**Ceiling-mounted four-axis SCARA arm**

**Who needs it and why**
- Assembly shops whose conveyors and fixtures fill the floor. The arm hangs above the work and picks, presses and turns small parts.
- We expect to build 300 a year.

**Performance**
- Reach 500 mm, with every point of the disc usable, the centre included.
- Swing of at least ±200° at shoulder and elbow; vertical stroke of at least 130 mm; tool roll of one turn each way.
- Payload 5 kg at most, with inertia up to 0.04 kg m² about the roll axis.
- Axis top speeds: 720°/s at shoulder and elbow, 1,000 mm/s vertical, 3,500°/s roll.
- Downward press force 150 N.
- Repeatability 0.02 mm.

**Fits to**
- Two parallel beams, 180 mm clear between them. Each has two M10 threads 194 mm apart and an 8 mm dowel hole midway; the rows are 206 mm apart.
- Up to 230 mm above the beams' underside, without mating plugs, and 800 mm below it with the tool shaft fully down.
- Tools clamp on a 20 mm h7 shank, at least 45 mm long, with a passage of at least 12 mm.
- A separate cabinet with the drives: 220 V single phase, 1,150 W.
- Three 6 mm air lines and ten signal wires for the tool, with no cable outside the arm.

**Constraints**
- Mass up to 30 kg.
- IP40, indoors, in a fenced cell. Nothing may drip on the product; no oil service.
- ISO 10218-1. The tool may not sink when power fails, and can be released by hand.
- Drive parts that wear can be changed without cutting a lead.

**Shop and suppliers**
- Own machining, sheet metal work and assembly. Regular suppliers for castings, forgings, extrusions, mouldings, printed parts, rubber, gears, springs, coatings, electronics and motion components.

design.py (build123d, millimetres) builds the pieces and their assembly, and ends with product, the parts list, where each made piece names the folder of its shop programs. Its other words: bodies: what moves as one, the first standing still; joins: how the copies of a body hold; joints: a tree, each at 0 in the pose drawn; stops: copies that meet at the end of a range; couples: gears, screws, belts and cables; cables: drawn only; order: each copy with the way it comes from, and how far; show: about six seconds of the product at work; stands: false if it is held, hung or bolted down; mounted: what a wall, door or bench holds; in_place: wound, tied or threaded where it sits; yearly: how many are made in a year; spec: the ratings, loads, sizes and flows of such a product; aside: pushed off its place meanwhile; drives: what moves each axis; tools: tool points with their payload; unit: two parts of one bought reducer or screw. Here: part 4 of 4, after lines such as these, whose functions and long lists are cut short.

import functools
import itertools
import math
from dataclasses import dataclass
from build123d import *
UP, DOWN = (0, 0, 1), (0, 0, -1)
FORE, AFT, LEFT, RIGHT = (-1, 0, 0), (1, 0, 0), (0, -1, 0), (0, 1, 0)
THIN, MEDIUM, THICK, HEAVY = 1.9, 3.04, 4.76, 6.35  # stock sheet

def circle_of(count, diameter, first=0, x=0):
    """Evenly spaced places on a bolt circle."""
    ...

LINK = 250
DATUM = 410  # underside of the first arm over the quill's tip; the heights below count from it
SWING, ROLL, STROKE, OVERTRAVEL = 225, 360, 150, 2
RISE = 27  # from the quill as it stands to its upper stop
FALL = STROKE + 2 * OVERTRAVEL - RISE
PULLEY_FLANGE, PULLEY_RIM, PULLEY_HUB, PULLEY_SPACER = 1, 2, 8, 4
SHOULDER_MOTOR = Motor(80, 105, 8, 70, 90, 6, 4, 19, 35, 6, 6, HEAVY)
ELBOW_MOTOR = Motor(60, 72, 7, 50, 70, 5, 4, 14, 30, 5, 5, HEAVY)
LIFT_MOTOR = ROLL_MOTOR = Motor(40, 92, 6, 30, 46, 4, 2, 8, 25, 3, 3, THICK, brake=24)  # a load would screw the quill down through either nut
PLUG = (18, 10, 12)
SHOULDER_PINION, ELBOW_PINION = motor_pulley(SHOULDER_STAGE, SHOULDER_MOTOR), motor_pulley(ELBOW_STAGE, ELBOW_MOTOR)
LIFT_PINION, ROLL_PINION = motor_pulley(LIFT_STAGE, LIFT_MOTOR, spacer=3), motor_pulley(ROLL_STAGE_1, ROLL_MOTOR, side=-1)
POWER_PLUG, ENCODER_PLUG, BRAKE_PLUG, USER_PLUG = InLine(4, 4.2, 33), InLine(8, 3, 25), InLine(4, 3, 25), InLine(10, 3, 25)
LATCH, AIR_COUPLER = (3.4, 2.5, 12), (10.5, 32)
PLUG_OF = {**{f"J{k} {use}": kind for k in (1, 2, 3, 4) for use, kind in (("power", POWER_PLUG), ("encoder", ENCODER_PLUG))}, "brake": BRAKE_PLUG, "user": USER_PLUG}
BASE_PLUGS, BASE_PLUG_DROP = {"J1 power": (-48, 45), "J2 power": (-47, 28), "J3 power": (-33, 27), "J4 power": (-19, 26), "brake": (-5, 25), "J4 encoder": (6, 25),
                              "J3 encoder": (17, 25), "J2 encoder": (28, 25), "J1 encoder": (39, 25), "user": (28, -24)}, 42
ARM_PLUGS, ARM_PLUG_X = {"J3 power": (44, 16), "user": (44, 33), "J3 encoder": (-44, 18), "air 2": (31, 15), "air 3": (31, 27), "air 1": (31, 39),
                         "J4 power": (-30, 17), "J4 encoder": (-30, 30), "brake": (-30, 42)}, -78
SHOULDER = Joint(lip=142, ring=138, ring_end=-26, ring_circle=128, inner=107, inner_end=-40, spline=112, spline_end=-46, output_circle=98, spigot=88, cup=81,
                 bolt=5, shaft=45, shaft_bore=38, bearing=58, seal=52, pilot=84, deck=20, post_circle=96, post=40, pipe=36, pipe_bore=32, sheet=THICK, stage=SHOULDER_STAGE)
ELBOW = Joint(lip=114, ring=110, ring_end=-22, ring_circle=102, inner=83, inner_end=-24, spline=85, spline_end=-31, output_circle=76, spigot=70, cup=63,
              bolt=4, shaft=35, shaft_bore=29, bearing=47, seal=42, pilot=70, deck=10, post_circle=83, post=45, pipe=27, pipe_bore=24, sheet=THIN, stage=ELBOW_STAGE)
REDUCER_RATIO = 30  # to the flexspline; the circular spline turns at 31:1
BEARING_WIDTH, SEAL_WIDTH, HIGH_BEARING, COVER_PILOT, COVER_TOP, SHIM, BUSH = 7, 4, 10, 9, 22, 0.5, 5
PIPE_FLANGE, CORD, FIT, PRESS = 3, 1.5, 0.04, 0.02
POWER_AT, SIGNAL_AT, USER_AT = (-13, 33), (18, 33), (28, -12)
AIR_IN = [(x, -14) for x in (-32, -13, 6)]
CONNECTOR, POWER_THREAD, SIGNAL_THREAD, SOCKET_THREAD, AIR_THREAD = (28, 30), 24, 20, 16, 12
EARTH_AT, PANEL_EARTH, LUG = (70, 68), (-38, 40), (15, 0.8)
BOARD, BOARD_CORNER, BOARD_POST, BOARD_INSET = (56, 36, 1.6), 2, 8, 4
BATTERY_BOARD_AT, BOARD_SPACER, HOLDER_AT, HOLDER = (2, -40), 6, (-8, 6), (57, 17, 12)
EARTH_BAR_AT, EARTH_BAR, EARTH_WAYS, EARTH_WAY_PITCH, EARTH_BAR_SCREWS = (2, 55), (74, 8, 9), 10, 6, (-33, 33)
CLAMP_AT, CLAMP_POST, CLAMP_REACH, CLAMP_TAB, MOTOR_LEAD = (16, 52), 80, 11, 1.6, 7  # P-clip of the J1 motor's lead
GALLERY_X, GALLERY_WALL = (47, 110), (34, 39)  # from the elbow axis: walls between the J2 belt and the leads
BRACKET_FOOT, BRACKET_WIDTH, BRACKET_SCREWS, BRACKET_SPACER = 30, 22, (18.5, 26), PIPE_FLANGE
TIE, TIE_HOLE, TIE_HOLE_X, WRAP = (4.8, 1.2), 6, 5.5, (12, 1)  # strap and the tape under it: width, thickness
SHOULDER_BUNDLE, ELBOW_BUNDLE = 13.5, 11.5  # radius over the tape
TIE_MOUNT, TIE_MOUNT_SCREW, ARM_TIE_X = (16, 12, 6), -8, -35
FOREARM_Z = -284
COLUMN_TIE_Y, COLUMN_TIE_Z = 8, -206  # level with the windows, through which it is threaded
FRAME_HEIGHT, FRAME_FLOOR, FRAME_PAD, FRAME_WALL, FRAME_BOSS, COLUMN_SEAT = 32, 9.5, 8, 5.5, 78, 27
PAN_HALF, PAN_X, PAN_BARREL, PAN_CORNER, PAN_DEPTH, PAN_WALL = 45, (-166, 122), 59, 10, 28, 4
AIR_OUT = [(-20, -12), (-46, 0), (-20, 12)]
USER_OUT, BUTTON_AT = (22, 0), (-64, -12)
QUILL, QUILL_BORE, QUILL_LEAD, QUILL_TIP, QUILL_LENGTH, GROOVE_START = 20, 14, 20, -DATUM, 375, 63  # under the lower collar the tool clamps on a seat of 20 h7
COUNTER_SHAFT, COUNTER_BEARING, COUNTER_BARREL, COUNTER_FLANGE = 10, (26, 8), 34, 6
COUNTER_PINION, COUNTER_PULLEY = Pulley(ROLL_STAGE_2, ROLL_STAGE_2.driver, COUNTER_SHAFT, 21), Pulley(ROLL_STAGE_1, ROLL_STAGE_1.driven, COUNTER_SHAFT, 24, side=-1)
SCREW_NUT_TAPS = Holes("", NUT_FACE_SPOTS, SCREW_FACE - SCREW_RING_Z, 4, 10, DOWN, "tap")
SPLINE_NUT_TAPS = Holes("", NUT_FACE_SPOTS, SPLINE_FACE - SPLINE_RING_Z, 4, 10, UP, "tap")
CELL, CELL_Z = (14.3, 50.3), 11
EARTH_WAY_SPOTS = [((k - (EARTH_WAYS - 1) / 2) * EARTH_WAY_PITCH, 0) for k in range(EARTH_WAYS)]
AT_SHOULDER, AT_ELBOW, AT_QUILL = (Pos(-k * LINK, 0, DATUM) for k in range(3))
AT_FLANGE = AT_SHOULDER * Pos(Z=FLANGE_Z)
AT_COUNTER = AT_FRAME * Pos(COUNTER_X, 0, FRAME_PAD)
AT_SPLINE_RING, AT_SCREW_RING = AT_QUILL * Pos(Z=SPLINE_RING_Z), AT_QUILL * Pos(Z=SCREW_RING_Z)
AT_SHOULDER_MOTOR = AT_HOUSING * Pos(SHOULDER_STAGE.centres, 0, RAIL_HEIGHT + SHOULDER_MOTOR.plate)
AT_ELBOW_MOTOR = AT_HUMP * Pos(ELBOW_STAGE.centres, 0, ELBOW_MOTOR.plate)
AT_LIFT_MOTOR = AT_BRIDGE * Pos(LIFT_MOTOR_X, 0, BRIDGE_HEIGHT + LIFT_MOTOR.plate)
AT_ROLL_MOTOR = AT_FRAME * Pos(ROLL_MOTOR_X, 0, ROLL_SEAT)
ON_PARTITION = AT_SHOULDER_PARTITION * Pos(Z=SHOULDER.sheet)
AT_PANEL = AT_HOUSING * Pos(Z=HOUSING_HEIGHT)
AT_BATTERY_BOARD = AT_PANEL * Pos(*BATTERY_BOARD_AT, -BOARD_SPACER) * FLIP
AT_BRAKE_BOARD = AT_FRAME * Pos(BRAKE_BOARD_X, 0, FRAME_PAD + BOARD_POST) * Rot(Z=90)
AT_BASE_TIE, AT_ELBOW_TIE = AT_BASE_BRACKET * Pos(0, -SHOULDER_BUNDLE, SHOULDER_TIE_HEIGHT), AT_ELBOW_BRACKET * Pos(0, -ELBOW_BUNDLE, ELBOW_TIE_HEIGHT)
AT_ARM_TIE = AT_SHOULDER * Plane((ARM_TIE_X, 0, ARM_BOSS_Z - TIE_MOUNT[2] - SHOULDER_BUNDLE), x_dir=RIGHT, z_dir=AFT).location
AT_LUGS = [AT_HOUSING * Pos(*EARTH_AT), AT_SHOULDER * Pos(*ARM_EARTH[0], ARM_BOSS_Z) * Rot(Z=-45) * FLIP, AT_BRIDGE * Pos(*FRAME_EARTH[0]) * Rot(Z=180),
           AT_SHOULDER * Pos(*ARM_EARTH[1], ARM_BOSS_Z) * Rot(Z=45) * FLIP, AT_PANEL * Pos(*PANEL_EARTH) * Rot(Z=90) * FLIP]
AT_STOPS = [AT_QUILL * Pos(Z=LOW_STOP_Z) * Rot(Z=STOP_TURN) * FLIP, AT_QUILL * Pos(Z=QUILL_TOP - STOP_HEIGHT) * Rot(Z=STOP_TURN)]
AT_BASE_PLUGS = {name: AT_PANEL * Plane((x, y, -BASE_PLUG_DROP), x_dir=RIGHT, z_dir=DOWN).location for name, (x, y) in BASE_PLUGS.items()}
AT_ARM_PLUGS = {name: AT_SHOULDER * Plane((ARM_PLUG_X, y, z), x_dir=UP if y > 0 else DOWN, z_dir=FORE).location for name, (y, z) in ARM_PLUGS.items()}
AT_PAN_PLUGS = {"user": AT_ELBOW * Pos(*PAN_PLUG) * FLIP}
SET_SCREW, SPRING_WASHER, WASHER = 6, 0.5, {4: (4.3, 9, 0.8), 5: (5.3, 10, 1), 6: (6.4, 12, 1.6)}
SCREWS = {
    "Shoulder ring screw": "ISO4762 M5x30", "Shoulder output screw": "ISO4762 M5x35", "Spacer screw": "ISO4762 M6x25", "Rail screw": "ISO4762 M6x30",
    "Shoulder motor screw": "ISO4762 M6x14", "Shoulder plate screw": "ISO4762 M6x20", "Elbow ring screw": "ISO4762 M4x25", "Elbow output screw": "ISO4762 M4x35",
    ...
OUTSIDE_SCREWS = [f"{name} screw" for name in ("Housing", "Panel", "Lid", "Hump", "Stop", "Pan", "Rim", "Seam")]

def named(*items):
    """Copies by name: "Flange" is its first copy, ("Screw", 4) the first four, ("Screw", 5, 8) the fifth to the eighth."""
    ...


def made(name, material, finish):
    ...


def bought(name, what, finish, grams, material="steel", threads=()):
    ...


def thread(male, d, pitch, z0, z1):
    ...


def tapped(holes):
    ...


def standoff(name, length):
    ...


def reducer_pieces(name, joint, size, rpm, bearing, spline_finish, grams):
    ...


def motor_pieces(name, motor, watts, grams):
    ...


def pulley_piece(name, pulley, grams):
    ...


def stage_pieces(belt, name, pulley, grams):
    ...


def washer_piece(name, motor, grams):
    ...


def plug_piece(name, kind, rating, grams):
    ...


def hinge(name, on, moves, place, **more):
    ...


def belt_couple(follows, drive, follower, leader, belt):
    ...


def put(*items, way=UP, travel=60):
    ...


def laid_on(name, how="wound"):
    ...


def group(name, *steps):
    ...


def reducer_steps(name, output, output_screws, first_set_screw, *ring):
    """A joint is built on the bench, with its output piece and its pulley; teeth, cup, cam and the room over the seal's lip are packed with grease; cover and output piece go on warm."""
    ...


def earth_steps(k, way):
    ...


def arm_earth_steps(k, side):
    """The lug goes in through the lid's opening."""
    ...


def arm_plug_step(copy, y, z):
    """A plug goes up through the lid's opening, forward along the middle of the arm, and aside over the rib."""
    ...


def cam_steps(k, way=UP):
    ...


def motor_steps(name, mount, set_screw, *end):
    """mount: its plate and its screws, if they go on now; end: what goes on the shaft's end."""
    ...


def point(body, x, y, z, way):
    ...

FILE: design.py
def cable(d, finish, *through):
    return {"d": d, "finish": finish, "through": list(through)}


def level(place):
    return place.position.Z - DATUM


PANEL_Z, PAN_FLOOR = level(AT_PANEL), FOREARM_Z - PAN_DEPTH - THIN
SHOULDER_PIPE_TOP = level(ON_PARTITION) + PIPE_FLANGE
BOARD_Z = {"base": level(AT_BATTERY_BOARD) - BOARD[2], "forearm": level(AT_BRAKE_BOARD) + BOARD[2]}
LEADS = {"J1 power": MOTOR_LEAD, "J1 encoder": 5, "J2 power": 5, "J2 encoder": 5, "J3 power": 5, "J3 encoder": 5, "J4 power": 5, "J4 encoder": 5, "brake": 4, "user": 6, "air 1": 6, "air 2": 6, "air 3": 6, "arm earth": 3, "frame earth": 3}
BEND, ARM_BEND, LOOP_BEND, BOW = 18, 28, 19, -6
LOOP_Z = PANEL_Z - 9 - LOOP_BEND
TAIL_LEAD, BIGHT_Z = 5, 264  # the plate's tails are loose cores; from its plug each lead hangs in a bight, and rises at:
RISERS = {"J2 power": (-47, -6), "J3 power": (-35, -8), "J4 power": (-27, -18), "brake": (-40, 9), "J4 encoder": (42, 12), "J3 encoder": (43, 3), "J2 encoder": (40, -6), "user": (-7, -38)}
WINDOW_X, WINDOW_Z, ARCH_FOOT = 28, -231, (51, -209)  # the loops for the pan plate leave the column here, and rise beside it


def side_by_side(radius, *names):
    """Places of leads that lie in a ring of this outer radius."""
    ends = list(itertools.accumulate(LEADS[name] for name in names))
    return {name: circle_of(1, 2 * radius - LEADS[name], 360 * (end - LEADS[name] / 2) / ends[-1])[0] for name, end in zip(names, ends)}


IN_SHOULDER = {**side_by_side(6.5, "air 1", "air 2", "air 3"),
               **side_by_side(SHOULDER_BUNDLE - WRAP[1], "user", "J3 power", "J2 power", "arm earth", "J2 encoder", "J3 encoder", "J4 encoder", "brake", "J4 power")}
IN_ELBOW = {"air 1": (0, 0), **side_by_side(ELBOW_BUNDLE - WRAP[1], "user", "air 3", "air 2", "J3 power", "J3 encoder", "brake", "J4 encoder", "J4 power", "frame earth")}
IN_GALLERY = {name: (side, k % 2, k // 2) for side, names in ((1, ("air 2", "J3 power", "air 3", "user", "air 1", "J2 power")),
                                                              (-1, ("J4 power", "J3 encoder", "J4 encoder", "frame earth", "brake", "J2 encoder"))) for k, name in enumerate(names)}
GALLERY_Y, GALLERY_Z, RISER_X, RISER_Y, LANE = 44, 18, 7, 38, 6.2
PAST_PLUGS = {"J2 power": (55, 28), "J2 encoder": (-45, 34), "frame earth": (-55, 40)}  # y, z of the leads that have no plug in the first arm


def from_panel(at, dx=0, dy=0, depth=9):
    return point("base", at[0] + dx, at[1] + dy, PANEL_Z - depth, DOWN)


def to_plug(body, place, motor, side, z, end):
    """Into a motor's plug, from its fore (-1) or aft (1) end."""
    p = place.position
    return point(body, p.X + end * PLUG[0] / 2, side * (motor.frame + PLUG[1]) / 2, p.Z - DATUM + z, (-end, 0, 0))


def power_plug(body, place, motor, end=-1):
    return to_plug(body, place, motor, 1, motor.housing - 8, end)


def encoder_plug(body, place, motor, end=-1):
    return to_plug(body, place, motor, -1, motor.length - 10, end)


def brake_plug(place, motor, end):
    return to_plug("forearm", place, motor, 1, motor.housing + 12, end)


def into_lug(body, place):
    mouth, eye = ((place * Pos(x, 0, 2)).position for x in (-LUG[0], 0))
    return point(body, mouth.X, mouth.Y, mouth.Z - DATUM, [round(v, 2) for v in (eye - mouth).normalized()])


def out_of_lug(body, place):
    _, mouth, way = into_lug(body, place)
    return at(body, mouth, -Vector(*way))


def earth_way(k, way=DOWN):
    return point("base", EARTH_BAR_AT[0] + EARTH_WAY_SPOTS[k][0], EARTH_BAR_AT[1], PANEL_Z - EARTH_BAR[2], way)


def service_loop(start, end):
    """A level bight between two downward runs, which lets the connector plate be lifted out."""
    a, b = Vector(*start[1][:2]), Vector(*end[1][:2])
    along, splay = (b - a).normalized(), math.radians(1.3 * max(40 - (b - a).length, 0))
    out = max(Vector(-along.Y, along.X), Vector(along.Y, -along.X), key=Vector(math.copysign(1, a.X), -1).dot)
    ways = [out * math.cos(splay) - along * math.sin(splay), along, -out * math.cos(splay) - along * math.sin(splay)]
    first, last = a + ways[0] * LOOP_BEND, b - ways[2] * LOOP_BEND
    apex = (first + last) / 2 + out * (last - first).length / 2 * math.tan(math.pi / 4 + splay / 2)
    return [start, *[point("base", p.X, p.Y, LOOP_Z, [round(v, 2) for v in way]) for p, way in zip((first, apex, last), ways)], end]


def at(body, spot, way):
    return [body, [round(v, 1) for v in spot], [round(v, 2) for v in way]]


def swerve(start, end):
    """Two like bends that shift a lead sideways."""
    a, b, way = Vector(*start[1]), Vector(*end[1]), Vector(*start[2])
    chord = (b - a).normalized()
    return [start, at(start[0], (a + b) / 2, chord * 2 * chord.dot(way) - way), end]


def u_turn(start, end):
    a, b = Vector(*start[1]), Vector(*end[1])
    return [start, at(start[0], (a + b) / 2 + Vector(*start[2]) * min((b - a).length / 2, BEND + 3), (b - a).normalized()), end]


def plug_ends(body, place, name):
    """Where a lead enters its in-line plug or coupler, and where it leaves it."""
    length = PLUG_OF[name].length if name in PLUG_OF else AIR_COUPLER[1]
    return [at(body, (place * Pos(Z=z)).position, Plane(place).z_dir) for z in (0, length)]


def base_plug(name):
    return plug_ends("base", AT_BASE_PLUGS[name], name)


def at_base_tie(name):
    x, y = IN_SHOULDER[name]
    return point("base", x + AT_BASE_TIE.position.X, y, level(AT_BASE_TIE) + WRAP[0] / 2, DOWN)


def bight(name):
    """From a plug under the connector plate down, up again, and over into the base's tie."""
    top = at_base_tie(name)
    return [base_plug(name)[1], *u_turn(point("base", *BASE_PLUGS[name], BIGHT_Z, DOWN), point("base", *RISERS[name], BIGHT_Z, UP)),
            *u_turn(point("base", *RISERS[name], top[1][2] - DATUM, UP), top)]


def through_shoulder(name, start=None):
    """From its plug, or from start, to the base's tie, down the shoulder pipe, and round a free bend to the arm's tie."""
    (x, y), arm = IN_SHOULDER[name], level(AT_ARM_TIE)
    return [*(service_loop(start, at_base_tie(name)) if start else bight(name)), point("base", x, y, SHOULDER_PIPE_TOP, DOWN),
            point("first arm", x, y, arm + ARM_BEND, DOWN), point("first arm", -ARM_BEND, y, arm - x, FORE), point("first arm", ARM_TIE_X - WRAP[0] / 2, y, arm - x, FORE)]


def arm_plug(name):
    """The ends of its plug in the first arm, or the stretch where it passes the others'."""
    if name in PAST_PLUGS:
        return [point("first arm", x, *PAST_PLUGS[name], FORE) for x in (ARM_PLUG_X, ARM_PLUG_X - POWER_PLUG.length)]
    return plug_ends("first arm", AT_ARM_PLUGS[name], name)


def shoulder_loom(name, start=None):
    *way, tie = through_shoulder(name, start)
    return [*way, *swerve(tie, arm_plug(name)[0])]


def through_gallery(name):
    """On along a gallery of the first arm, and up outside the partition's skirt."""
    side, lane, tier = IN_GALLERY[name]
    y, z, x = side * (GALLERY_Y + lane * LANE), GALLERY_Z + tier * LANE, RISER_X + tier * LANE
    return [*swerve(arm_plug(name)[1], point("first arm", GALLERY_X[1] - LINK, y, z, FORE)), point("first arm", GALLERY_X[0] - LINK, y, z, FORE),
            point("first arm", x - LINK, side * (RISER_Y + lane * LANE), GALLERY_Z + 2 * LANE + BEND + 4, UP), point("first arm", x - LINK, side * (RISER_Y + lane * LANE), level(AT_ELBOW_TIE) + 4, UP)]


def elbow_loom(name):
    """On over the partition to the elbow's tie, down the pipe, and in a slack bow down the column to its tie."""
    (*way, riser), (x, y), top = through_gallery(name), IN_ELBOW[name], level(AT_ELBOW_TIE) + 4
    return [*way, *u_turn(riser, point("first arm", x - LINK, y, top, DOWN)), point("first arm", x - LINK, y, ELBOW.bush - 8, DOWN),
            in_forearm(x, y + BOW, (ELBOW.bush + COLUMN_TIE_Z) / 2, DOWN), in_forearm(x, y + COLUMN_TIE_Y, COLUMN_TIE_Z - 4, DOWN)]


def out_of_window(end, y, splay):
    """Out of the column's fore (-1) or aft (1) window, and up."""
    return [in_forearm(end * WINDOW_X, y, WINDOW_Z, (end, 0, 0)), in_forearm(end * ARCH_FOOT[0], y + splay, ARCH_FOOT[1], UP)]


def arch(end, side, top):
    """A service loop: from that end over one side of the column, and down at the other end."""
    return [in_forearm(end * 36, side * 28, top - 18, (-end * 0.45, side * 0.5, 0.74)), in_forearm(0, side * 44, top, (-end, 0, 0)),
            in_forearm(-end * 33, side * 28, top - 14, (-end * 0.5, -side * 0.62, -0.6)), in_forearm(-end * 43, side * 8, top - 48, (end * 0.15, -side * 0.15, -0.98))]


def air_loop(side, outlet):
    """Out of the fore window, round the column, in at the aft window, and down its foot."""
    return [*out_of_window(-1, side * 6, side * 5), *arch(-1, side, -147), in_forearm(27, side * 6, -218, (-0.66, 0, -0.75)),
            in_forearm(-2, side * 8, -260, (-0.4, 0, -0.92)), in_forearm(-12, side * 9, -285, (-0.42, side * 0.1, -0.9)), in_forearm(*outlet, PAN_FLOOR + 7, DOWN)]


def lead(name, finish, *through):
    return cable(LEADS[name], finish, *through)


def jacket(name):
    return {"power": POWER, "encoder": SIGNAL, "brake": LEAD, "user": "grey rubber"}[name.split()[-1]]


def tail(name, start):
    """From a panel connector to its in-line plug."""
    return cable(min(LEADS[name], TAIL_LEAD), jacket(name), *swerve(start, base_plug(name)[0]))


def earth_core(way, dx, dy):
    """A motor's fourth core leaves its jacket under the power connector, for the earth bar."""
    start, end = from_panel(POWER_AT, dx, dy, 11), earth_way(way, UP)
    over = Vector(*end[1][:2]) - Vector(*start[1][:2])
    middle = Vector(*start[1][:2]) + over / 2
    return cable(2, EARTH, start, point("base", middle.X, middle.Y, PANEL_Z - 23, [round(v, 2) for v in over.normalized()]), end)


def in_forearm(x, y, z, way):
    return point("forearm", x - LINK, y, z, way)


POWER, SIGNAL, AIR, LEAD, EARTH = "orange rubber", "green rubber", "blue plastic", "black rubber", "yellow green plastic"
WHITE, BLACK, ZINC = "#f1f1ee paint", "blackened steel", "zinc steel"
PLATE, CAST, BAR, SHEET = "mild steel S235", "aluminium A356", "aluminium 6061-T6", "aluminium 5052-H32"
MOULDED, ACETAL, PRINTED = "ABS V0", "acetal (POM)", "ABS"
TIES = named(("Shoulder cable tie", 2), "Elbow cable tie", "Column cable tie")
PLUGS_IN_BASE = [("Power plug", 4), ("Encoder plug", 4), "Brake plug", "User plug"]
PLUGS_IN_ARM = [("Power plug", 5, 5), ("User plug", 2, 2), ("Encoder plug", 5, 5), ("Air coupler", 3), ("Power plug", 6, 6), ("Encoder plug", 6, 6), ("Brake plug", 2, 2)]
SPLINE_SET = "ball screw spline 20 x 20, hollow, with rotary screw nut and spline nut, each with a wiper in its outer end"

product = {
    "name": "Ceiling-mounted four-axis SCARA robot, 500 mm reach",
    "yearly": 300,
    "pieces": {
        **made("Mounting flange", BAR, WHITE), **made("Base housing", CAST, WHITE), **made("Connector plate", PLATE, WHITE), **made("Motor rail", BAR, "aluminium"),
        **made("Shoulder motor plate", PLATE, ZINC), **made("Elbow motor plate", PLATE, ZINC), **made("Small motor plate", PLATE, ZINC),
        **made("Shoulder partition", PLATE, ZINC), **made("Elbow partition", PLATE, ZINC), **made("Shoulder pipe", BAR, "aluminium"), **made("Elbow pipe", BAR, "aluminium"),
        **made("Shoulder cover", "steel C45", BLACK), **made("Elbow cover", "steel C45", BLACK), **made("Shoulder spacer", BAR, WHITE),
        **made("Shoulder bush", ACETAL, "white plastic"), **made("Elbow bush", ACETAL, "white plastic"),
        **made("Shoulder pulley", BAR, "aluminium"), **made("Elbow pulley", BAR, "aluminium"), **made("Screw pulley", BAR, "aluminium"),
        **made("Spline pulley", BAR, "aluminium"), **made("Tension cam", PLATE, ZINC),
        **made("First arm", CAST, WHITE), **made("Arm lid", SHEET, WHITE), **made("Hump cover", MOULDED, "#f1f1ee plastic"),
        **made("Shoulder harness bracket", PLATE, ZINC), **made("Elbow harness bracket", PLATE, ZINC),
        **made("Collar ring", BAR, "#1d1d1f paint"), **made("Lead duct", PRINTED, "black plastic"), **made("Quill shroud", PRINTED, "light grey plastic"), **made("Drop buffer", "rubber NBR", "black rubber"),
        **made("Elbow column", BAR, "#1d1d1f paint"), **made("Forearm frame", CAST, WHITE), **made("Nut bracket", BAR, "aluminium"),
        **made("Countershaft housing", BAR, "aluminium"), **made("Countershaft", "steel C45", BLACK),
        **made("Stop collar", "stainless steel 303", "stainless steel"), **made("Stop pad", "rubber NBR", "light grey rubber"), **made("Neck guard", "rubber NBR", "light grey rubber"),
        **made("Front shell", MOULDED, "#f1f1ee plastic"), **made("Rear shell", MOULDED, "#f1f1ee plastic"), **made("Bottom pan", CAST, WHITE), **made("Pan plate", SHEET, "#6a6c70 paint"),
        **made("Battery board", "FR4", "green plastic"), **made("Brake board", "FR4", "green plastic"),
        **reducer_pieces("Shoulder", SHOULDER, 32, 4800, 6809, BLACK, (230, 780, 680, 200, 720, 14, 26, 2)),
        **reducer_pieces("Elbow", ELBOW, 25, 5600, 6807, "steel", (140, 440, 250, 140, 400, 10, 19, 1.3)),
        **motor_pieces("Shoulder", SHOULDER_MOTOR, 750, (560, 1000, 620, 90)), **motor_pieces("Elbow", ELBOW_MOTOR, 200, (230, 340, 220, 60)),
        **motor_pieces("Lift", LIFT_MOTOR, 100, (110, 180, 100, 40, 170)), **motor_pieces("Roll", ROLL_MOTOR, 100, (110, 180, 100, 40, 170)),
        **stage_pieces("Shoulder belt", "Shoulder motor pulley", SHOULDER_PINION, 48), **stage_pieces("Elbow belt", "Elbow motor pulley", ELBOW_PINION, 24),
        **stage_pieces("Lift belt", "Lift motor pulley", LIFT_PINION, 27), **stage_pieces("First roll belt", "Roll motor pulley", ROLL_PINION, 15),
        **stage_pieces("Second roll belt", "Counter pinion", COUNTER_PINION, 23), **pulley_piece("Counter pulley", COUNTER_PULLEY, 160),
        **washer_piece("Shoulder end washer", SHOULDER_MOTOR, 5.4), **washer_piece("Elbow end washer", ELBOW_MOTOR, 3.4), **washer_piece("Small end washer", ROLL_MOTOR, 0.8),
        **bought("End spacer", f"round spacer 3.2 x 6 x {LIFT_PINION.spacer}", "brass", 0.5, "brass"),
        **plug_piece("Power plug", POWER_PLUG, "600 V 13 A", 4), **plug_piece("Encoder plug", ENCODER_PLUG, "250 V 5 A", 3),
        **plug_piece("Brake plug", BRAKE_PLUG, "250 V 5 A", 2), **plug_piece("User plug", USER_PLUG, "250 V 5 A", 4),
        **bought("Air coupler", "push-in straight union 6 mm", "black plastic", 3, "PBT-GF30"),
        **bought("Pulley spacer", f"spacer ring {COUNTER_SHAFT} x 14 x {PULLEY_SPACER}", "steel", 2),
        **bought("Snap ring", f"round wire circlip DIN 7993 A {QUILL}", "steel", 1.5, "spring steel"),
        **bought("Quill", SPLINE_SET, "steel", 450), **bought("Nut wiper", SPLINE_SET, "black rubber", 1, "rubber NBR"), **bought("Screw nut ring", SPLINE_SET, "steel", 200), **bought("Spline nut ring", SPLINE_SET, "steel", 200),
        **bought("Screw nut", SPLINE_SET, "steel", 310, threads=tapped(SCREW_NUT_TAPS)), **bought("Spline nut", SPLINE_SET, "steel", 370, threads=tapped(SPLINE_NUT_TAPS)),
        "Counter bearing inner": {"bought": "BEARING 6000"}, "Counter bearing outer": {"bought": "BEARING 6000"},
        **bought("Power connector", "circular power plug M24, 19 poles for 1.5 mm2, 300 V 13 A, keyed, earth poles leading", "black plastic", 45, "PA6-GF30 V0", [thread(True, POWER_THREAD, 1.5, 0, -12)]),
        **bought("Signal connector", "circular signal plug M20, 26 poles, 60 V 3 A, shielded, keyed", "black plastic", 35, "PA6-GF30 V0", [thread(True, SIGNAL_THREAD, 1.5, 0, -12)]),
        **bought("User socket", "circular panel socket M16, 12 poles, 30 V 2 A, keyed", "nickel", 15, "brass", [thread(True, SOCKET_THREAD, 0.75, 0, -8)]),
        **bought("Air union", "push-in bulkhead union 6 mm, M12 x 1", "nickel", 16, "brass", [thread(True, AIR_THREAD, 1, 0, -12)]),
        **bought("Air elbow", "push-in bulkhead elbow 6 mm, M12 x 1", "brass", 18, "brass", [thread(True, AIR_THREAD, 1, 0, 7)]),
        **bought("Brake button", "push button M12, normally open, 24 V 2 A", "stainless steel", 8, "stainless steel", [thread(True, AIR_THREAD, 1, 0, -10)]),
        **bought("Connector nut", "locknut M20 x 1.5", "nickel", 5, "brass", [thread(False, SIGNAL_THREAD, 1.5, 0, -3)]),
        **bought("Power connector nut", "locknut M24 x 1.5", "nickel", 5, "brass", [thread(False, POWER_THREAD, 1.5, 0, -3)]),
        **bought("Earth bar", f"earth terminal bar, {EARTH_WAYS} ways to 4 mm2, 63 A", "brass", 38, "brass"),
        **bought("Socket nut", "locknut M16 x 0.75", "nickel", 3, "brass", [thread(False, SOCKET_THREAD, 0.75, 0, -3)]),
        **bought("Bulkhead nut", "locknut M12 x 1", "nickel", 1, "brass", [thread(False, AIR_THREAD, 1, 0, -3)]),
        **bought("Board post", f"hexagon standoff M3 x {BOARD_POST}", "brass", 2, "brass", [thread(True, 3, 0.5, 0, -6), thread(False, 3, 0.5, BOARD_POST, 1.5)]),
        **bought("Bracket spacer", f"round spacer 3.2 x 6 x {BRACKET_SPACER}", "brass", 0.5, "brass"), **bought("Board spacer", f"round spacer 3.2 x 6 x {BOARD_SPACER}", "brass", 1, "brass"),
        **bought("Cell holder", "clip holder for one AA cell", "black plastic", 6, "PP"),
        **bought("Backup cell", "primary cell ER14505, AA, 3.6 V, with lead and JST PH plug", "purple plastic", 18),
        **standoff("Clamp post", CLAMP_POST),
        **bought("Cable clamp", f"P-clip cable clamp {MOTOR_LEAD} mm", "black plastic", 0.5, "PA6"),
        **bought("Earth lug", "crimp ring terminal M4, 1.5 mm2", "tin", 1, "copper"),
        **{k: v for name in ("Shoulder", "Elbow", "Column") for k, v in bought(f"{name} cable tie", f"cable tie {TIE[0]} x 200", "white plastic", 1, "PA6").items()},
        **bought("Tie mount", "saddle mount for cable ties, M3", "white plastic", 1, "PA6"),
        "Spacer dowel": {"bought": "ISO2338 6x16"}, "Frame dowel": {"bought": "ISO2338 5x14"}, "Seam insert": {"bought": "INSERT M3x4"},
        "Earth washer": {"bought": "DIN137 M4"}, "Earth nut": {"bought": "ISO4032 M4"},
        **{f"Washer M{d}": {"bought": f"ISO7089 M{d}"} for d in WASHER},
        **{name: {"bought": size, **({"finish": "stainless steel"} if name in OUTSIDE_SCREWS else {})} for name, size in SCREWS.items()},
    },
    "bodies": {
        "base": named("Mounting flange"),
        "shoulder input": named("Shoulder wave generator", ("Shoulder bearing inner", 2), "Shoulder pulley", ("Set screw", 2)),
        "shoulder rotor": named("Shoulder rotor", "Shoulder motor pulley", "Shoulder end washer", "Shoulder end screw", ("Set screw", 3, 3)),
        "first arm": named("First arm", "Shoulder inner ring", "Shoulder circular spline", ("Shoulder bearing outer", 2, 2), "Shoulder seal", "Shoulder output O-ring",
                           "Shoulder shim", "Shoulder bush", *[(f"Earth {part}", k, k) for part in ("lug", "washer", "screw") for k in (2, 4)], *PLUGS_IN_ARM,
                           "Shoulder spacer", ("Shoulder output screw", 16), "Spacer dowel", ("Spacer screw", 8), "Tie mount", ("Bracket screw", 3, 5), ("Shoulder cable tie", 2, 2), ("Shoulder wrap", 2, 2),
                           "Elbow harness bracket", ("Bracket spacer", 3, 4), "Elbow cable tie", "Elbow wrap", "Elbow liner", ("Tension cam", 2, 2), ("Cam screw", 2, 2),
                           "Arm lid", ("Lid screw", 6), "Hump cover", ("Hump screw", 5), "Elbow cover", "Elbow flexspline", "Elbow outer ring", "Elbow bearing outer",
                           "Elbow cover O-ring", ("Elbow ring screw", 12), "Elbow belt", "Elbow motor plate", ("Washer M4", 4), ("Plate screw", 4), "Elbow motor housing",
                           "Elbow stator", "Elbow encoder", ("Elbow motor screw", 4), ("Elbow post", 3), "Elbow partition", ("Partition screw", 4, 6), "Elbow pipe", ("Pipe screw", 4, 6)),
        "elbow input": named("Elbow wave generator", ("Elbow bearing inner", 2), "Elbow pulley", ("Set screw", 4, 5)),
        "elbow rotor": named("Elbow rotor", "Elbow motor pulley", "Elbow end washer", "Elbow end screw", ("Set screw", 6, 6)),
        "forearm": named("Forearm frame", "Neck guard", "Elbow inner ring", "Elbow circular spline", ("Elbow bearing outer", 2, 2), "Elbow seal", "Elbow output O-ring", "Elbow column",
                         "Elbow shim", "Elbow bush", ("Earth lug", 3, 3), ("Earth washer", 3, 3), ("Earth screw", 3, 3),
                         ("Elbow output screw", 16), ("Frame dowel", 3), ("Column screw", 8), "Collar ring", "Column cable tie", ("Elbow wrap", 2, 2),
                         "Lead duct", ("Duct screw", 2), "Quill shroud", ("Shroud screw", 2), ("Tension cam", 3, 5), ("Cam screw", 3, 5),
                         ("Board post", 4), "Brake board", ("Board screw", 4), "Spline nut ring", "Screw nut ring", ("Nut ring screw", 12), "First roll belt", "Second roll belt",
                         "Lift belt", "Countershaft housing", ("Counter bearing outer", 2), ("Washer M5", 2), ("Counter screw", 2), ("Small motor plate", 2), ("Washer M4", 5, 12),
                         ("Plate screw", 5, 12), "Roll motor housing", "Roll stator", "Roll brake", "Roll encoder", "Lift motor housing", "Lift stator", "Lift brake", "Lift encoder",
                         ("Small motor screw", 4), "Nut bracket", ("Bridge screw", 4), "Bottom pan", "Pan plate", ("Pan screw", 6), ("Air elbow", 3), "Brake button",
                         ("Bulkhead nut", 4, 7), ("User socket", 2, 2), ("Socket nut", 2, 2), ("User plug", 3, 3), "Front shell", "Rear shell", ("Seam insert", 6), ("Rim screw", 8), ("Seam screw", 6)),
        "spline nut": named("Spline nut", "Nut wiper", "Stop pad", "Spline pulley", ("Nut pulley screw", 6)),
        "countershaft": named("Countershaft", ("Counter bearing inner", 2), ("Pulley spacer", 2), "Counter pinion", "Counter pulley", ("Set screw", 7, 10)),
        "roll rotor": named("Roll rotor", "Roll motor pulley", "Small end washer", "Small end screw", ("Set screw", 11, 11)),
        "screw nut": named("Screw nut", ("Nut wiper", 2, 2), "Drop buffer", "Screw pulley", ("Nut pulley screw", 7, 12)),
        "lift rotor": named("Lift rotor", "Lift motor pulley", "End spacer", ("Small end washer", 2, 2), ("Small end screw", 2, 2), ("Set screw", 12, 12)),
        "quill": named("Quill", ("Stop collar", 2), ("Stop screw", 2), ("Snap ring", 2)),
    },
    "joins": [
        *[[f"{name} {part}", f"{host}-1", "press"] for name, output in (("Shoulder", "Shoulder spacer"), ("Elbow", "Elbow column"))
          for part, host in (("bearing outer-1", f"{name} cover"), ("bearing outer-2", output), ("seal-1", output))],
        *[[f"{name} bearing inner-{k}", f"{name} wave generator-1", "press"] for name in ("Shoulder", "Elbow") for k in (1, 2)],
        *[[f"Counter bearing {part}-{k}", host, "press"] for part, host in (("inner", "Countershaft-1"), ("outer", "Countershaft housing-1")) for k in (1, 2)],
        ["Spacer dowel-1", "Shoulder spacer-1", "press"], *[[pin, "Forearm frame-1", "press"] for pin in named(("Frame dowel", 3))],
        *[[insert, "Front shell-1", "press"] for insert in named(("Seam insert", 6))],  # knurled, and melted in
        *[[f"Stop collar-{k}", "Quill-1", "clamp"] for k in (1, 2)], *[[f"Snap ring-{k}", "Quill-1", "snap"] for k in (1, 2)],
        ["Stop pad-1", "Spline nut-1", "glue"], ["Drop buffer-1", "Screw nut-1", "glue"],
        ["Nut wiper-1", "Spline nut-1", "press"], ["Nut wiper-2", "Screw nut-1", "press"],
        ["Collar ring-1", "Elbow column-1", "press"], *[[f"{name} liner-1", f"{name} pipe-1", "snap"] for name in ("Shoulder", "Elbow")],
        ["Neck guard-1", "Elbow column-1", "press"], ["Backup cell-1", "Cell holder-1", "snap"],
        # Each tie grips the taped harness, and runs through two holes in what anchors it.
        *[[tie, anchor, "linked"] for tie, anchor in zip(TIES, named("Shoulder harness bracket", "Tie mount", "Elbow harness bracket", "Elbow column"))],
        *[[tie, wrap, "tie"] for tie, wrap in zip(TIES, named(("Shoulder wrap", 2), ("Elbow wrap", 2)))],
    ],
    "joints": [
        hinge("shoulder", "base", "first arm", AT_FLANGE * Pos(Z=SHOULDER.ring_end / 2), range=[-SWING, SWING]),
        hinge("elbow", "first arm", "forearm", AT_ELBOW * Pos(Z=ELBOW.ring_end / 2), range=[-SWING, SWING]),
        hinge("roll", "forearm", "spline nut", AT_SPLINE_RING, range=[-ROLL, ROLL]),
        {**hinge("lift", "spline nut", "quill", AT_SPLINE_RING, range=[-FALL, RISE]), "type": "slide"},  # from stop to stop; the controller keeps 2 mm off each
        hinge("shoulder input", "base", "shoulder input", AT_FLANGE * Pos(Z=HIGH_BEARING)), hinge("shoulder rotor", "base", "shoulder rotor", AT_SHOULDER_MOTOR),
        hinge("elbow input", "first arm", "elbow input", AT_ELBOW * Pos(Z=HIGH_BEARING)), hinge("elbow rotor", "first arm", "elbow rotor", AT_ELBOW_MOTOR),
        hinge("countershaft", "forearm", "countershaft", AT_COUNTER), hinge("roll rotor", "forearm", "roll rotor", AT_ROLL_MOTOR),
        hinge("screw nut", "forearm", "screw nut", AT_SCREW_RING), hinge("lift rotor", "forearm", "lift rotor", AT_LIFT_MOTOR),
    ],
    "stops": [{"joint": "lift", "at": RISE, "between": ["Stop collar-1", "Stop pad-1"]}, {"joint": "lift", "at": -FALL, "between": ["Stop collar-2", "Drop buffer-1"]}],

    "couples": [
        *[{"follows": f"{name.lower()} input", "drive": name.lower(), "ratio": REDUCER_RATIO + 1, "between": named(f"{name} wave generator", f"{name} circular spline"), "unit": True} for name in ("Shoulder", "Elbow")],
        belt_couple("shoulder rotor", "shoulder input", "Shoulder motor pulley", "Shoulder pulley", "Shoulder belt"),
        belt_couple("elbow rotor", "elbow input", "Elbow motor pulley", "Elbow pulley", "Elbow belt"),
        # The screw nut also turns with the roll, degree for degree, which keeps the quill at its height
        {"follows": "screw nut", "drive": "lift", "ratio": -360 / QUILL_LEAD, "between": named("Screw nut", "Quill"), "unit": True},
        belt_couple("lift rotor", "screw nut", "Lift motor pulley", "Screw pulley", "Lift belt"),
        belt_couple("countershaft", "roll", "Counter pinion", "Spline pulley", "Second roll belt"),
        belt_couple("roll rotor", "countershaft", "Roll motor pulley", "Counter pulley", "First roll belt"),
    ],
    # At 720 deg/s the wave generators turn at 3720 rpm, which grease bears, and the one lip of each joint rubs at 8.8 and 6.8 m/s; the belts gear the motors up to 6050 and 6880 rpm.
    # Torques: 97% through these belts, less the drag of lip and bearings (0.17 and 0.11 N m at most), then 70% through the reducer; 90% through the quill's screw and belts.
    #   Shoulder: (2.39 x 39/24 x 0.97 - 0.17) x 31 x 0.7 = 78, held to the reducer's 75 mean. Elbow: (0.637 x 37/20 x 0.97 - 0.11) x 31 x 0.7 = 22.4, and 24 once the lip has run in.
    #   Their peaks are what the reducers bear in every cycle; in an emergency stop they bear 200 and 95.
    # These are each axis's top speeds: the controller slows a move to suit the payload and the quill's depth, within the elbow's peak torque, both bearings' allowed moments and a mean draw of 1.15 kW.
    "drives": [
        {"joint": "shoulder", "by": named("Shoulder stator", "Shoulder rotor"), "rated": 75, "peak": 100, "speed": 720},
        {"joint": "elbow", "by": named("Elbow stator", "Elbow rotor"), "rated": 22, "peak": 50, "speed": 720},
        {"joint": "lift", "by": named("Lift stator", "Lift rotor"), "rated": 160, "peak": 480, "speed": 1000, "brake": True, "with": "roll"},
        {"joint": "roll", "by": named("Roll stator", "Roll rotor"), "rated": 2.8, "peak": 8, "speed": 3500, "brake": True},
    ],
    "tools": [{"on": "Quill-1", "at": [-2 * LINK, 0, DATUM + QUILL_TIP], "payload_kg": 5}],
    # The cabinet (220 V single phase, 1.15 kW) holds the fuses, the four drives with their overload trips, the two-channel stop circuit, and a 24 V 1.2 Ah battery that feeds the steady 24 V only. The stop button brakes all axes at peak torque, then cuts
    #   the torque and the brake output; without power the drives' dynamic brakes short the motors' phases.
    # Power connector, 17 of 19 poles at 13 A: J1 drive, 220 V three phase, 4.6 A (14 A peak), 4 x 1.0 mm2, two poles a phase; J2 drive, 1.6 A (5 A), 4 x 0.5 mm2;
    #   J3 and J4 drives, 1.1 A (3.5 A), 4 x 0.3 mm2 each; earth, two leading poles with 1.5 mm2 each to the earth bar.
    # Earth bar, one wire a way: the two feeds, each motor's fourth core, and 1.5 mm2 each to the connector plate, the flange and the first arm, on bare faces;
    #   a fourth runs from a screw of its own in the first arm to the forearm frame; housing and pan stand on bare faces too.
    # Signal connector, 23 of 26 poles: 5 V, 0.15 A, one RS-485 pair and a shield from each drive to its encoder; the battery board adds 3.6 V, under 0.1 mA, from the backup cell to each;
    #   brake output and steady 24 V, 0.6 A, 3 x 0.3 mm2, to the brake board, which feeds the J3 and J4 coils and takes the release button.
    # User services: ten cores of 0.2 mm2, 30 V 2 A, and three 6 mm air tubes, from the base's top to the pan.
    # The leads that pass the joints are greased robot cable for 180 deg each way in 200 mm (900 deg/m); they twist over 292 mm at the shoulder (770 deg/m) and 278 mm at the elbow (810 deg/m).
    # The harness is four looms, each made and tested on the bench: the connector plate's tails; the shoulder loom, from ten plugs under that plate to the J2 motor and to six plugs and three air couplers
    #   in the first arm; the elbow loom, from there to the forearm's motors, brake board, air elbows and user plug; and the pan plate's tails. The plugs pass the pipes one at a time, ahead of the air tubes.
    # The connector plate lifts 80 mm on its leads' slack; unplugged, and with two earth wires out of the bar, it comes away and frees the housing. The J1 belt then slips over the shoulder loom's upper ends,
    #   and the J2 belt over the elbow loom's, which are drawn up out of the galleries. The pan plate comes down 80 mm on loops beside the column, and the first J4 belt comes off with the counter pulley and is worked over the plate.
    "cables": [
        *[tail(name, from_panel(POWER_AT, *way)) for name, way in (("J1 power", (-6, 1)), ("J2 power", (-3, -6)), ("J3 power", (3, -6)), ("J4 power", (6, 1)))],
        *[tail(name, from_panel(SIGNAL_AT, *way)) for name, way in (("brake", (-3, 5)), ("J4 encoder", (-6, 0)), ("J3 encoder", (-3, -5)), ("J2 encoder", (3, -5)), ("J1 encoder", (6, 0)))],
        tail("user", from_panel(USER_AT, depth=5)),
        lead("J1 power", POWER, *u_turn(base_plug("J1 power")[1], point("base", -7.5, 41, 270, UP)), point("base", -7.5, 41, 282.5, UP), point("base", 13.5, 41, 303.5, AFT),
             point("base", 20.5, 41, 303.5, AFT), power_plug("base", AT_SHOULDER_MOTOR, SHOULDER_MOTOR)),
        lead("J1 encoder", SIGNAL, base_plug("J1 encoder")[1], point("base", 50, -6, 244, LEFT), point("base", 44, -42, 292, UP), point("base", 66, -45, 319.4, AFT),
             encoder_plug("base", AT_SHOULDER_MOTOR, SHOULDER_MOTOR)),
        lead("J2 power", POWER, *shoulder_loom("J2 power"), *through_gallery("J2 power"), power_plug("first arm", AT_ELBOW_MOTOR, ELBOW_MOTOR)),
        lead("J2 encoder", SIGNAL, *shoulder_loom("J2 encoder"), *through_gallery("J2 encoder"), encoder_plug("first arm", AT_ELBOW_MOTOR, ELBOW_MOTOR)),
        *[lead(name, jacket(name), *shoulder_loom(name)) for name in ARM_PLUGS if name in PLUG_OF],
        *[lead(f"air {k + 1}", AIR, *shoulder_loom(f"air {k + 1}", from_panel(spot))) for k, spot in enumerate(AIR_IN[::-1])],
        lead("J3 power", POWER, *elbow_loom("J3 power"), in_forearm(-27, 3, -235, FORE), in_forearm(-62, 20, -228, (-0.8, 0.3, 0.5)), power_plug("forearm", AT_LIFT_MOTOR, LIFT_MOTOR, 1)),
        lead("J3 encoder", SIGNAL, *elbow_loom("J3 encoder"), in_forearm(-27, -3, -235, FORE), in_forearm(-62, -20, -228, (-0.8, -0.3, 0.5)), encoder_plug("forearm", AT_LIFT_MOTOR, LIFT_MOTOR, 1)),
        lead("J4 power", POWER, *elbow_loom("J4 power"), in_forearm(27, 3, -235, AFT), power_plug("forearm", AT_ROLL_MOTOR, ROLL_MOTOR)),
        lead("J4 encoder", SIGNAL, *elbow_loom("J4 encoder"), in_forearm(27, -3, -235, AFT), encoder_plug("forearm", AT_ROLL_MOTOR, ROLL_MOTOR)),
        lead("brake", LEAD, *elbow_loom("brake"), in_forearm(-20, -3, -223, FORE), in_forearm(-44, -3, -223, FORE), in_forearm(-68, -3, -247, DOWN), in_forearm(-68, 0, BOARD_Z["forearm"], DOWN)),
        lead("user", jacket("user"), *elbow_loom("user"), *out_of_window(1, 0, -5), *arch(1, -1, -128), in_forearm(-27, -6, -204, (0.62, 0, -0.78)), in_forearm(-6, -6, -226, (0.65, 0.15, -0.75)),
             plug_ends("forearm", AT_PAN_PLUGS["user"], "user")[0]),
        cable(TAIL_LEAD, jacket("user"), *swerve(plug_ends("forearm", AT_PAN_PLUGS["user"], "user")[1], in_forearm(*USER_OUT, PAN_FLOOR + 8, DOWN))),
        lead("air 1", AIR, *elbow_loom("air 1"), *air_loop(-1, AIR_OUT[0])),
        lead("air 2", AIR, *elbow_loom("air 2"), *out_of_window(-1, 0, 0), *u_turn(in_forearm(-ARCH_FOOT[0], 0, -195, UP), in_forearm(-88, 4, -195, DOWN)),
             in_forearm(-67, 4, -230, (0.75, 0, -0.66)), in_forearm(-46, 0, -265, DOWN), in_forearm(*AIR_OUT[1], PAN_FLOOR + 7, DOWN)),
        lead("air 3", AIR, *elbow_loom("air 3"), *air_loop(1, AIR_OUT[2])),
        cable(3, LEAD, in_forearm(-86, 6, BOARD_Z["forearm"], UP), in_forearm(-92, 12, -200, UP), brake_plug(AT_LIFT_MOTOR, LIFT_MOTOR, 1)),
        cable(3, LEAD, in_forearm(-86, 14, BOARD_Z["forearm"], UP), in_forearm(-50, 38, -220, AFT), in_forearm(0, 44, -216, AFT), brake_plug(AT_ROLL_MOTOR, ROLL_MOTOR, -1)),
        cable(2.5, LEAD, in_forearm(-86, -10, BOARD_Z["forearm"], UP), *u_turn(in_forearm(-86, -10, -215, UP), in_forearm(-62, -10, -215, DOWN)),
              in_forearm(-52, -3.5, -262, DOWN), in_forearm(-52, -3.5, -284, DOWN), in_forearm(*BUTTON_AT, PAN_FLOOR + 10, DOWN)),
        cable(2.5, "red rubber", point("base", HOLDER_AT[0] - HOLDER[0] / 2, HOLDER_AT[1], PANEL_Z - CELL_Z, FORE), point("base", -46, -6, 330, LEFT), point("base", -32, -38, 322, AFT),
              point("base", BATTERY_BOARD_AT[0] - 18, BATTERY_BOARD_AT[1], BOARD_Z["base"], UP)),
        cable(4, LEAD, point("base", BATTERY_BOARD_AT[0] + 18, BATTERY_BOARD_AT[1], BOARD_Z["base"], DOWN), point("base", 38, -20, 324, RIGHT), point("base", 38, 20, 324, RIGHT),
              point("base", SIGNAL_AT[0] + 3, SIGNAL_AT[1] + 5, PANEL_Z - 9, UP)),
        *[cable(3, EARTH, from_panel(POWER_AT, dx, 6), point("base", x, 47, PANEL_Z - 20, way), earth_way(k, UP)) for k, dx, x, way in ((0, -2, -20, (-0.5, 0.85, 0)), (4, 2, -6, (0.5, 0.85, 0)))],
        earth_core(2, -6, 1), earth_core(3, -3, -6), earth_core(6, 3, -6), earth_core(5, 6, 1),
        cable(3, EARTH, earth_way(9), point("base", -5, 63, 308, FORE), point("base", -45, 64, 270, DOWN), point("base", -10, 66, 234, AFT), point("base", 36, 68, 200, DOWN), into_lug("base", AT_LUGS[0])),
        lead("arm earth", EARTH, *through_shoulder("arm earth", earth_way(7)), point("first arm", -66, 24, 38, RIGHT), into_lug("first arm", AT_LUGS[1])),
        lead("frame earth", EARTH, out_of_lug("first arm", AT_LUGS[3]), arm_plug("frame earth")[0], *elbow_loom("frame earth"), in_forearm(27, -7, -228, AFT), in_forearm(52, -25, -243, LEFT), into_lug("forearm", AT_LUGS[2])),
        cable(3, EARTH, earth_way(1), point("base", -34, 34, PANEL_Z - 22, (-0.3, -0.95, 0)), point("base", -38, 12, PANEL_Z - 12, UP), into_lug("base", AT_LUGS[-1])),
    ],
    "order": [
        *reducer_steps("Shoulder", "Shoulder spacer", "Shoulder output screw", 1),
        *reducer_steps("Elbow", "Elbow column", "Elbow output screw", 4, put("Collar ring", way=DOWN, travel=220)),
        *[motor_steps(name, (f"{name} motor plate", (f"{name} motor screw", 4)), k, f"{name} end washer", f"{name} end screw") for name, k in (("Shoulder", 3), ("Elbow", 6))],
        motor_steps("Roll", (), 11, "Small end washer", "Small end screw"),
        motor_steps("Lift", (("Small motor plate", 2, 2), ("Small motor screw", 3, 4)), 12, "End spacer", ("Small end washer", 2, 2), ("Small end screw", 2, 2)),
        group("countershaft", put("Countershaft"), put("Counter bearing inner", "Counter bearing outer"), put("Countershaft housing", way=DOWN),
              put(("Counter bearing inner", 2, 2), ("Counter bearing outer", 2, 2), way=DOWN), put("Pulley spacer"), put("Counter pinion"), put(("Set screw", 7, 7), way=FORE, travel=20),
              put(("Set screw", 8, 8), way=LEFT, travel=20)),
        group("screw nut", put("Nut bracket"), put("Screw nut ring", "Screw nut", ("Nut wiper", 2, 2)), put(("Nut ring screw", 7, 12)), put("Screw pulley", way=DOWN), put(("Nut pulley screw", 7, 12), way=DOWN),
              put("@Lift motor"), laid_on("Lift belt"), *cam_steps(5), put(("Washer M4", 9, 12)), put(("Plate screw", 9, 12)), put("Drop buffer")),
        group("forearm", put("Forearm frame"), put(("Frame dowel", 3)), put("Spline nut ring", "Spline nut", "Nut wiper"), put(("Nut ring screw", 6)), put("Stop pad", way=DOWN), put("Spline pulley"), put(("Nut pulley screw", 6)),
              put("@countershaft"), laid_on("Second roll belt"), *cam_steps(3), put(("Washer M5", 2)), put(("Counter screw", 2)),
              put(("Board post", 4)), put("Brake board"), put(("Board screw", 4)), *earth_steps(3, UP), put("@screw nut"), put(("Bridge screw", 4)),
              put("Quill", way=DOWN, travel=300),  # its grooves take over the balls from the mandrel that it pushes out, while the screw nut turns
              put("Quill shroud", travel=200), put(("Shroud screw", 2))),
        *[group(f"{name} pipe", put(f"{name} pipe"), put(f"{name} liner", travel=160)) for name in ("Shoulder", "Elbow")],
        group("pan plate", put("Pan plate"), put(("Air elbow", 3), "Brake button", ("User socket", 2, 2), way=DOWN), put(("Bulkhead nut", 4, 7), ("Socket nut", 2, 2))),
        group("connector plate", put("Connector plate"), put("Power connector", "Signal connector", ("Air union", 3), "User socket"), put("Power connector nut", "Connector nut", ("Bulkhead nut", 3), "Socket nut", way=DOWN),
              put(("Panel screw", 5, 5)), *earth_steps(5, DOWN)[:2], put("Earth nut", way=DOWN), put("Earth bar", way=DOWN), put(("Earth bar screw", 2), way=DOWN),
              put(("Board spacer", 4), way=DOWN), put("Battery board", way=DOWN), put(("Battery board screw", 4), way=DOWN),
              put("Cell holder", way=DOWN), put(("Holder screw", 2), way=DOWN), put("Backup cell", way=DOWN)),
        group("front shell", put("Front shell"), put(("Seam insert", 6), way=AFT, travel=10)),

        put("Mounting flange"), put("@Shoulder unit", way=DOWN), put(("Shoulder ring screw", 12)), put(("Motor rail", 2)), put(("Rail screw", 4)),
        put("@Shoulder motor"), laid_on("Shoulder belt"), *cam_steps(1), put(("Washer M6", 4)), put(("Shoulder plate screw", 4)), *earth_steps(1, UP),
        put(("Shoulder post", 3)), put("Shoulder partition"), put(("Partition screw", 3)), put("@Shoulder pipe", travel=150), put(("Pipe screw", 3)),
        put(("Bracket spacer", 2)), put("Shoulder harness bracket"), put(("Bracket screw", 2)), put("Clamp post"), put("Cable clamp"), put("Clamp screw"),
        put("Spacer dowel", way=DOWN), put("First arm", way=DOWN), put(("Spacer screw", 8), way=DOWN), put("Tie mount", way=DOWN), put(("Bracket screw", 3, 3), way=DOWN),
        *arm_earth_steps(2, 1), *arm_earth_steps(4, -1),
        put("@Elbow unit", way=DOWN), put(("Elbow ring screw", 12)), put("@Elbow motor"), laid_on("Elbow belt"),
        put(("Elbow post", 3)), put("Elbow partition"), put(("Partition screw", 4, 6)), *cam_steps(2), put(("Washer M4", 4)), put(("Plate screw", 4)),
        put("@Elbow pipe", travel=130), put(("Pipe screw", 4, 6)), put(("Bracket spacer", 3, 4)), put("Elbow harness bracket"), put(("Bracket screw", 4, 5)),
        put("Neck guard", way=DOWN, travel=170), put("@forearm", way=DOWN), put(("Column screw", 8), way=DOWN), put("Lead duct", way=DOWN), put(("Duct screw", 2), way=DOWN),
        put("Small motor plate", way=DOWN), put(("Washer M4", 5, 8), way=DOWN), put(("Plate screw", 5, 8), way=DOWN), put("@Roll motor"), put(("Small motor screw", 2), travel=100),
        put(("Pulley spacer", 2, 2), way=DOWN), put("Counter pulley", way=DOWN), put(("Set screw", 9, 9), way=FORE, travel=20), put(("Set screw", 10, 10), way=LEFT, travel=20),
        laid_on("First roll belt"), *cam_steps(4, DOWN),  # both its pulleys are flanged, so the counter pulley goes onto its shaft with the belt already round it
        put(*PLUGS_IN_BASE, travel=80), *[arm_plug_step(copy, *spot) for copy, spot in zip(named(*PLUGS_IN_ARM), ARM_PLUGS.values())], put(("User plug", 3, 3), way=DOWN, travel=70),
        laid_on(("Shoulder wrap", 2)), laid_on(("Elbow wrap", 2)), {"put": TIES, "in_place": "tied"},
        put("Bottom pan", way=DOWN), put("@pan plate", way=DOWN), put(("Pan screw", 6), way=DOWN),
        {"put": ["@front shell"], "path": [[0, 0, FRAME_HEIGHT + 3], [-400, 0, 0]], "aside": {"Quill-1": [0, 0, -FALL]}}, put("Rear shell", way=AFT, travel=160), put(("Seam screw", 6), way=AFT, travel=30),
        put(("Rim screw", 3), ("Rim screw", 7, 7), way=LEFT, travel=20), put(("Rim screw", 4, 6), ("Rim screw", 8, 8), way=RIGHT, travel=20),
        put("Stop collar", way=DOWN, travel=70), put(("Stop collar", 2, 2)),
        put("Snap ring", way=DOWN, travel=70), put(("Snap ring", 2, 2), travel=20),  # each collar stands 5 mm further in until its ring is on, and is then drawn back over it
        *[put(("Stop screw", k, k), way=list(Plane(place).y_dir * -1), travel=30) for k, place in enumerate(AT_STOPS, 1)],
        put("Arm lid", way=DOWN), put(("Lid screw", 6), way=DOWN), put("Hump cover", travel=100), put(("Hump screw", 5)),
        put("Base housing", travel=210), put(("Housing screw", 4)), put("@connector plate"), put(("Panel screw", 4)),
    ],
    "show": [
        {"move": {"shoulder": 55, "elbow": 75, "lift": RISE - 5, "roll": 90}, "seconds": 1.2}, {"move": {"lift": 5 - FALL}, "seconds": 0.6}, {"move": {"lift": RISE - 5}, "seconds": 0.6},
        {"move": {"shoulder": -70, "elbow": 215, "roll": -270}, "seconds": 1.8}, {"move": {"lift": 5 - FALL}, "seconds": 0.6}, {"move": {"lift": RISE - 5}, "seconds": 0.6},
        {"move": {"shoulder": 0, "elbow": 0, "lift": 0, "roll": 0}, "seconds": 1.6},
    ],
    "stands": False,
    "mounted": ["Mounting flange-1"],
    "spec": {"grams": 27000, "volts": 220, "watts": 1150, "ip": 40, "loads": [{"on": "Quill-1", "newtons": 150, "way": UP, "at": [-2 * LINK, 0, DATUM + QUILL_TIP]}]},
}
